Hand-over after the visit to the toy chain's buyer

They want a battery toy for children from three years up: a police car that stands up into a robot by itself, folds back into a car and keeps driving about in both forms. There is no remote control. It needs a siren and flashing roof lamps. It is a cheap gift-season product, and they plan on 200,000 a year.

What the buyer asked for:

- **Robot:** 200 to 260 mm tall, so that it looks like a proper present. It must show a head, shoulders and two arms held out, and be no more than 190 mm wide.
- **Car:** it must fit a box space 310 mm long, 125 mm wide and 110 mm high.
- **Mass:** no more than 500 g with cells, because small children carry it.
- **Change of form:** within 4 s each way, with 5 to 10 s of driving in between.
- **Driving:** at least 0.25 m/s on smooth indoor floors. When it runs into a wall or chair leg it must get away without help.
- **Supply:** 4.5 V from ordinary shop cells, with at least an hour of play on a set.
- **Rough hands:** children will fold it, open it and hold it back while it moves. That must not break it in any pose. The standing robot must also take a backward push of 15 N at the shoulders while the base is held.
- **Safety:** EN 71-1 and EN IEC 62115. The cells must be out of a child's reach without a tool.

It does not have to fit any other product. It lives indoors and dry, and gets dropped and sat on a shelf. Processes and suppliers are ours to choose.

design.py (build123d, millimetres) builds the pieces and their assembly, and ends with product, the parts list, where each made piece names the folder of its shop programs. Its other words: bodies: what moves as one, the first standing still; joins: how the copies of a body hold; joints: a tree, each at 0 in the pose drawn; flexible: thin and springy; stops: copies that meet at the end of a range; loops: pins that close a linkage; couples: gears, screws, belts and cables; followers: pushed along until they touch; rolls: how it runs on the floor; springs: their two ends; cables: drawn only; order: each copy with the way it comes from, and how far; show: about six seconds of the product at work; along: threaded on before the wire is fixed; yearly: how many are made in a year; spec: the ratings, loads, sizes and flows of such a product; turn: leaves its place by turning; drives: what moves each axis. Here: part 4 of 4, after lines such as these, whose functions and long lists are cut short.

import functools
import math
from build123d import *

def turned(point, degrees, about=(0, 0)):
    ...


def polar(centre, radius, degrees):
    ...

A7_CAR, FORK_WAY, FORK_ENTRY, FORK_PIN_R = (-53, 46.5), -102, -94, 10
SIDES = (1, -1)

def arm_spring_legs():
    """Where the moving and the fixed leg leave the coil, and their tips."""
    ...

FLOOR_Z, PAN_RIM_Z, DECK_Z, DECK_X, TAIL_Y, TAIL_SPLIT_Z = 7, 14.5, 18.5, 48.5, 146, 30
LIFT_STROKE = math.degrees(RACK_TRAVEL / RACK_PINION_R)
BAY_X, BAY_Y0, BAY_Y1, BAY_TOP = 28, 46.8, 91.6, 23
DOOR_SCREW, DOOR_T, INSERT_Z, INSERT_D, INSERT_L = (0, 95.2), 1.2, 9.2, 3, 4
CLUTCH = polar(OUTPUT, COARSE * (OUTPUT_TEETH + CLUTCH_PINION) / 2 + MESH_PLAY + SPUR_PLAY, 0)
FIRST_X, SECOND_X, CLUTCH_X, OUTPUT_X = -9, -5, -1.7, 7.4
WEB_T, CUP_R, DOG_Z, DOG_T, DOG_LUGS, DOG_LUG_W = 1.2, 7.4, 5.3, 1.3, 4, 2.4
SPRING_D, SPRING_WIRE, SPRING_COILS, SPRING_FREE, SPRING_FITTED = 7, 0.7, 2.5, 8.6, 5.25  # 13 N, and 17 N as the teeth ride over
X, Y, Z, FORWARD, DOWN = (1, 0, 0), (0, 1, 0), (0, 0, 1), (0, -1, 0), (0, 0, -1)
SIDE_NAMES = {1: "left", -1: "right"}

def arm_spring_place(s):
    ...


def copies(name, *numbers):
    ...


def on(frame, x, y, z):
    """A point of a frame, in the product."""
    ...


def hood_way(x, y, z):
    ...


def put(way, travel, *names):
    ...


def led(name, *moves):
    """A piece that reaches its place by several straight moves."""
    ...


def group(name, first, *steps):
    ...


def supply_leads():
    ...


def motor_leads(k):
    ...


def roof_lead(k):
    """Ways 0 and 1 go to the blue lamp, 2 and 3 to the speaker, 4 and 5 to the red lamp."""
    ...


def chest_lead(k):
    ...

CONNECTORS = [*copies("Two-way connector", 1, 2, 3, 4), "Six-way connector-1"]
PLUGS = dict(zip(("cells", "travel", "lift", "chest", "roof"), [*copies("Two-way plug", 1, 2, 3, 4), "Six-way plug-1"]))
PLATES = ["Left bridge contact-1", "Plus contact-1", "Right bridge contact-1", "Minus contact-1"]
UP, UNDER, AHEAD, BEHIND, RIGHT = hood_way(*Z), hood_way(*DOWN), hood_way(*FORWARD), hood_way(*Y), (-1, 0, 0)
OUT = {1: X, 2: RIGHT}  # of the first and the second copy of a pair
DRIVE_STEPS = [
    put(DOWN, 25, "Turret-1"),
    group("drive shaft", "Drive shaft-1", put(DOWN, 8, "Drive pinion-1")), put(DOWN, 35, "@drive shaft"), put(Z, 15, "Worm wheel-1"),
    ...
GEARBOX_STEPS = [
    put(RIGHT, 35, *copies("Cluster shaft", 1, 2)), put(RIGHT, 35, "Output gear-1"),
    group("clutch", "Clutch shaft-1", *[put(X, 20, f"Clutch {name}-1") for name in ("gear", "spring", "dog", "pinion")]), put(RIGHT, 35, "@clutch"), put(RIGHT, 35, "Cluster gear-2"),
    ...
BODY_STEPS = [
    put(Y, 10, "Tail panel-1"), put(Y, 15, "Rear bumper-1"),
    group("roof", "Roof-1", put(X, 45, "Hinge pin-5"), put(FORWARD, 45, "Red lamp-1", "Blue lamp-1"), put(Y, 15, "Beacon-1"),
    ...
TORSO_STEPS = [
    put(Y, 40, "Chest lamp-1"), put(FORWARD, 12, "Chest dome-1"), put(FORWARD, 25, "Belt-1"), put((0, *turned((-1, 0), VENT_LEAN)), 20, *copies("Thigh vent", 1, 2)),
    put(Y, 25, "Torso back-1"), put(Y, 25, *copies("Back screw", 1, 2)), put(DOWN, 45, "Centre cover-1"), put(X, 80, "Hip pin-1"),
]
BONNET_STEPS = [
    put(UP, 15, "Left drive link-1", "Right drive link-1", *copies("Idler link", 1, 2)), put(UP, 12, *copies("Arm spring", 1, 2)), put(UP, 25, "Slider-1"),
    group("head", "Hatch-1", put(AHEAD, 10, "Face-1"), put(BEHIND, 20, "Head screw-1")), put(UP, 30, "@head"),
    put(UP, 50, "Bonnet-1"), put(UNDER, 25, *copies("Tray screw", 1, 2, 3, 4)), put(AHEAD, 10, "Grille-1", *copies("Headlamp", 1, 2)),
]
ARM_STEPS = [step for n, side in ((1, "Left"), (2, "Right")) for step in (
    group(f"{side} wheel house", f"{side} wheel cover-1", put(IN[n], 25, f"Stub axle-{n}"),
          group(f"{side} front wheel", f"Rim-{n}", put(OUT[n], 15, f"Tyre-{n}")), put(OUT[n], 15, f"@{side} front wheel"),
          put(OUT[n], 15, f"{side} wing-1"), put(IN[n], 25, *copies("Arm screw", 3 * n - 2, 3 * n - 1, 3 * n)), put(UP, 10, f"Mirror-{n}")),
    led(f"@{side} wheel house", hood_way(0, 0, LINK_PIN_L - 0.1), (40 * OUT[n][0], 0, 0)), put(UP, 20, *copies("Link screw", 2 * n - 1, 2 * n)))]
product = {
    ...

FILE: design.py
    "drives": [
        {"joint": "lift pinions", "by": ["Motor-1", "Motor shaft-1"], "rated": 0.23, "peak": 0.32, "speed": 42},  # lifting takes 0.13 N m with friction; peak: the clutch slips
        {"joint": "A8 turret shaft", "by": ["Motor-2", "Motor shaft-2"], "rated": 0.005, "peak": 0.035, "speed": 2400},  # running takes 0.001 N m, swinging round with the tyres slipping 0.01
    ],
    "rolls": {"along": list(FORWARD), "wheels": [["A9 drive wheels", *copies("Drive tyre", 1, 2)], ["A10 rear wheels", *copies("Tyre", 3, 4)]], "driven_by": "A9 drive wheels"},
    "springs": [
        {"copy": "Clutch spring-1", "from": ["clutch", [CLUTCH_X + WEB_T, *CLUTCH]], "to": ["clutch", [CLUTCH_X + WEB_T + SPRING_FITTED, *CLUTCH]]},
        *[{"copy": f"Arm spring-{n}", "from": ["bonnet", on(arm_spring_place(s), *arm_spring_legs()[1][1])], "to": [f"{SIDE_NAMES[s]} idler link", on(arm_spring_place(s), *arm_spring_legs()[0][1])]} for n, s in enumerate(SIDES, 1)],
    ],
    # One rail: three AA cells, 4.5 V, 0.85 A running; through MOSFET Q4 against reversed cells, the slide switch, which cuts everything, and a 1.5 A resettable fuse.
    # Lift motor: H-bridge Q5 to Q8, plug "lift". Travel motor: MOSFET Q2, plug "travel". Each takes 0.32 A, 2 A stalled, on 26 AWG, behind its own resettable fuse
    # that holds 0.5 A and trips at 1 A. The controller also reads each motor's current on a shunt. It stops the travel motor after 2 s over 0.65 A,
    # and reverses the lift above 0.5 A, save in the first 0.1 s of a run and after a limit switch.
    # Two limit switches on the board tell it the form: it runs the lift on for 0.15 s to the stop, drives for 8 s as car or robot, and reverses; after 5 s without a switch it stops.
    # Speaker: MOSFET Q3, 0.14 A; beacon lamps: two outputs of the controller, 10 mA each; all on plug "roof", past A4.
    # Chest lamp: with the red beacon lamp, on plug "chest", past A1. There is no encoder or brake: the worm holds the lift.
    # The roof's wires lie in the speaker pod's notch, the chest's are knotted behind the torso's back and fixed with hot melt between the shins.
    "cables": [*supply_leads(), *motor_leads(0), *motor_leads(1), *map(roof_lead, range(6)), *map(chest_lead, range(2))],
    "order": [
        {"put": ["Floor pan-1"]}, *DRIVE_STEPS,
        put(DOWN, 25, *PLATES), put(DOWN, 15, "Door insert-1"),
        group("board", "Board-1", put(DOWN, 8, "Switch body-1", "Switch lever-1"), put(Z, 8, *CONNECTORS), *[put(Z, 8, f"Limit switch-{n}", f"Limit plunger-{n}") for n in (1, 2)]),
        put(Z, 35, "@board"), put(Z, 30, *copies("Board screw", 1, 2)), put(Z, 20, PLUGS["cells"], PLUGS["travel"]),
        put(X, 105, "Rear axle-1"),
        *[step for n in OUT for step in (group(f"rear wheel {n}", f"Rim-{n + 2}", put(OUT[n], 15, f"Tyre-{n + 2}")), put(OUT[n], 15, f"@rear wheel {n}"))],
        put(Z, 20, "Rack frame-1"),
        group("gearbox", "Gear case-1", *GEARBOX_STEPS), put(Z, 35, "@gearbox"), put(Z, 50, *copies("Foot screw", 1, 2, 3)), put(Z, 45, PLUGS["lift"]),
        group("torso", "Torso-1", *TORSO_STEPS), put(Z, 60, "@torso"), put(DOWN, 50, *copies("Cover screw", 1, 2, 3, 4)), put(Z, 45, PLUGS["chest"]),
        # The roof's plug goes in while the body waits above the open tail; the slack of its lead then lies beside the gear case.
        group("body", "Body-1", *BODY_STEPS), put(Z, 45, PLUGS["roof"]), led("@body", (0, 0, 40), (0, -16, 0), (0, 0, 160)), put(DOWN, 50, *copies("Body screw", 1, 2, 3, 4)),
        # The bonnet comes down on the horn and the roof's pin; with the arms and the bumper still off, every pin goes straight in from the side.
        group("bonnet", "Tray-1", *BONNET_STEPS), put(hood_way(0, *polar((0, 0), -1, FORK_ENTRY)), 60, "@bonnet"),
        put(X, 70, "Shoulder pin-1"), *[put(OUT[n], 35, f"Hinge pin-{n}") for n in OUT],
        put(AHEAD, 35, "Bumper-1"), put(BEHIND, 70, *copies("Bumper screw", 1, 2)), put(AHEAD, 30, "Push bar-1"), *ARM_STEPS,
        put(DOWN, 25, *copies("Cell", 1, 2, 3)),
        group("door", "Cell door-1", put(DOWN, 15, "Door screw-1"), put(RIGHT, 8, "Door clip-1")),
        {**led("@door", (0, *turned((5, 0), -12)), (0, 0, -15)), "turn": {"at": [0, BAY_Y0, FLOOR_Z + DOOR_T], "axis": list(X), "angle": -12}},
    ],
    "show": [
        {"light": True, "seconds": 0.2},
        {"move": {"A9 drive wheels": 160, "A8 turret shaft": 200}, "seconds": 0.6, "steady": True},  # it drives as a robot
        {"move": {"lift pinions": LIFT_STROKE, "A9 drive wheels": 560, "A8 turret shaft": 700}, "seconds": 1.8, "steady": True},  # down into the car
        {"move": {"A9 drive wheels": 800, "A8 turret shaft": 1000}, "seconds": 0.9, "steady": True},  # it drives as a car
        {"move": {"A8 turret shaft": 1360}, "seconds": 0.9, "steady": True},  # blocked, the turret swings round
        {"move": {"lift pinions": 0, "A9 drive wheels": 1200, "A8 turret shaft": 1860}, "seconds": 1.8, "steady": True},  # up into the robot
    ],
    "spec": {"size": [181, 168, 230], "grams": 380, "volts": 4.5},
}
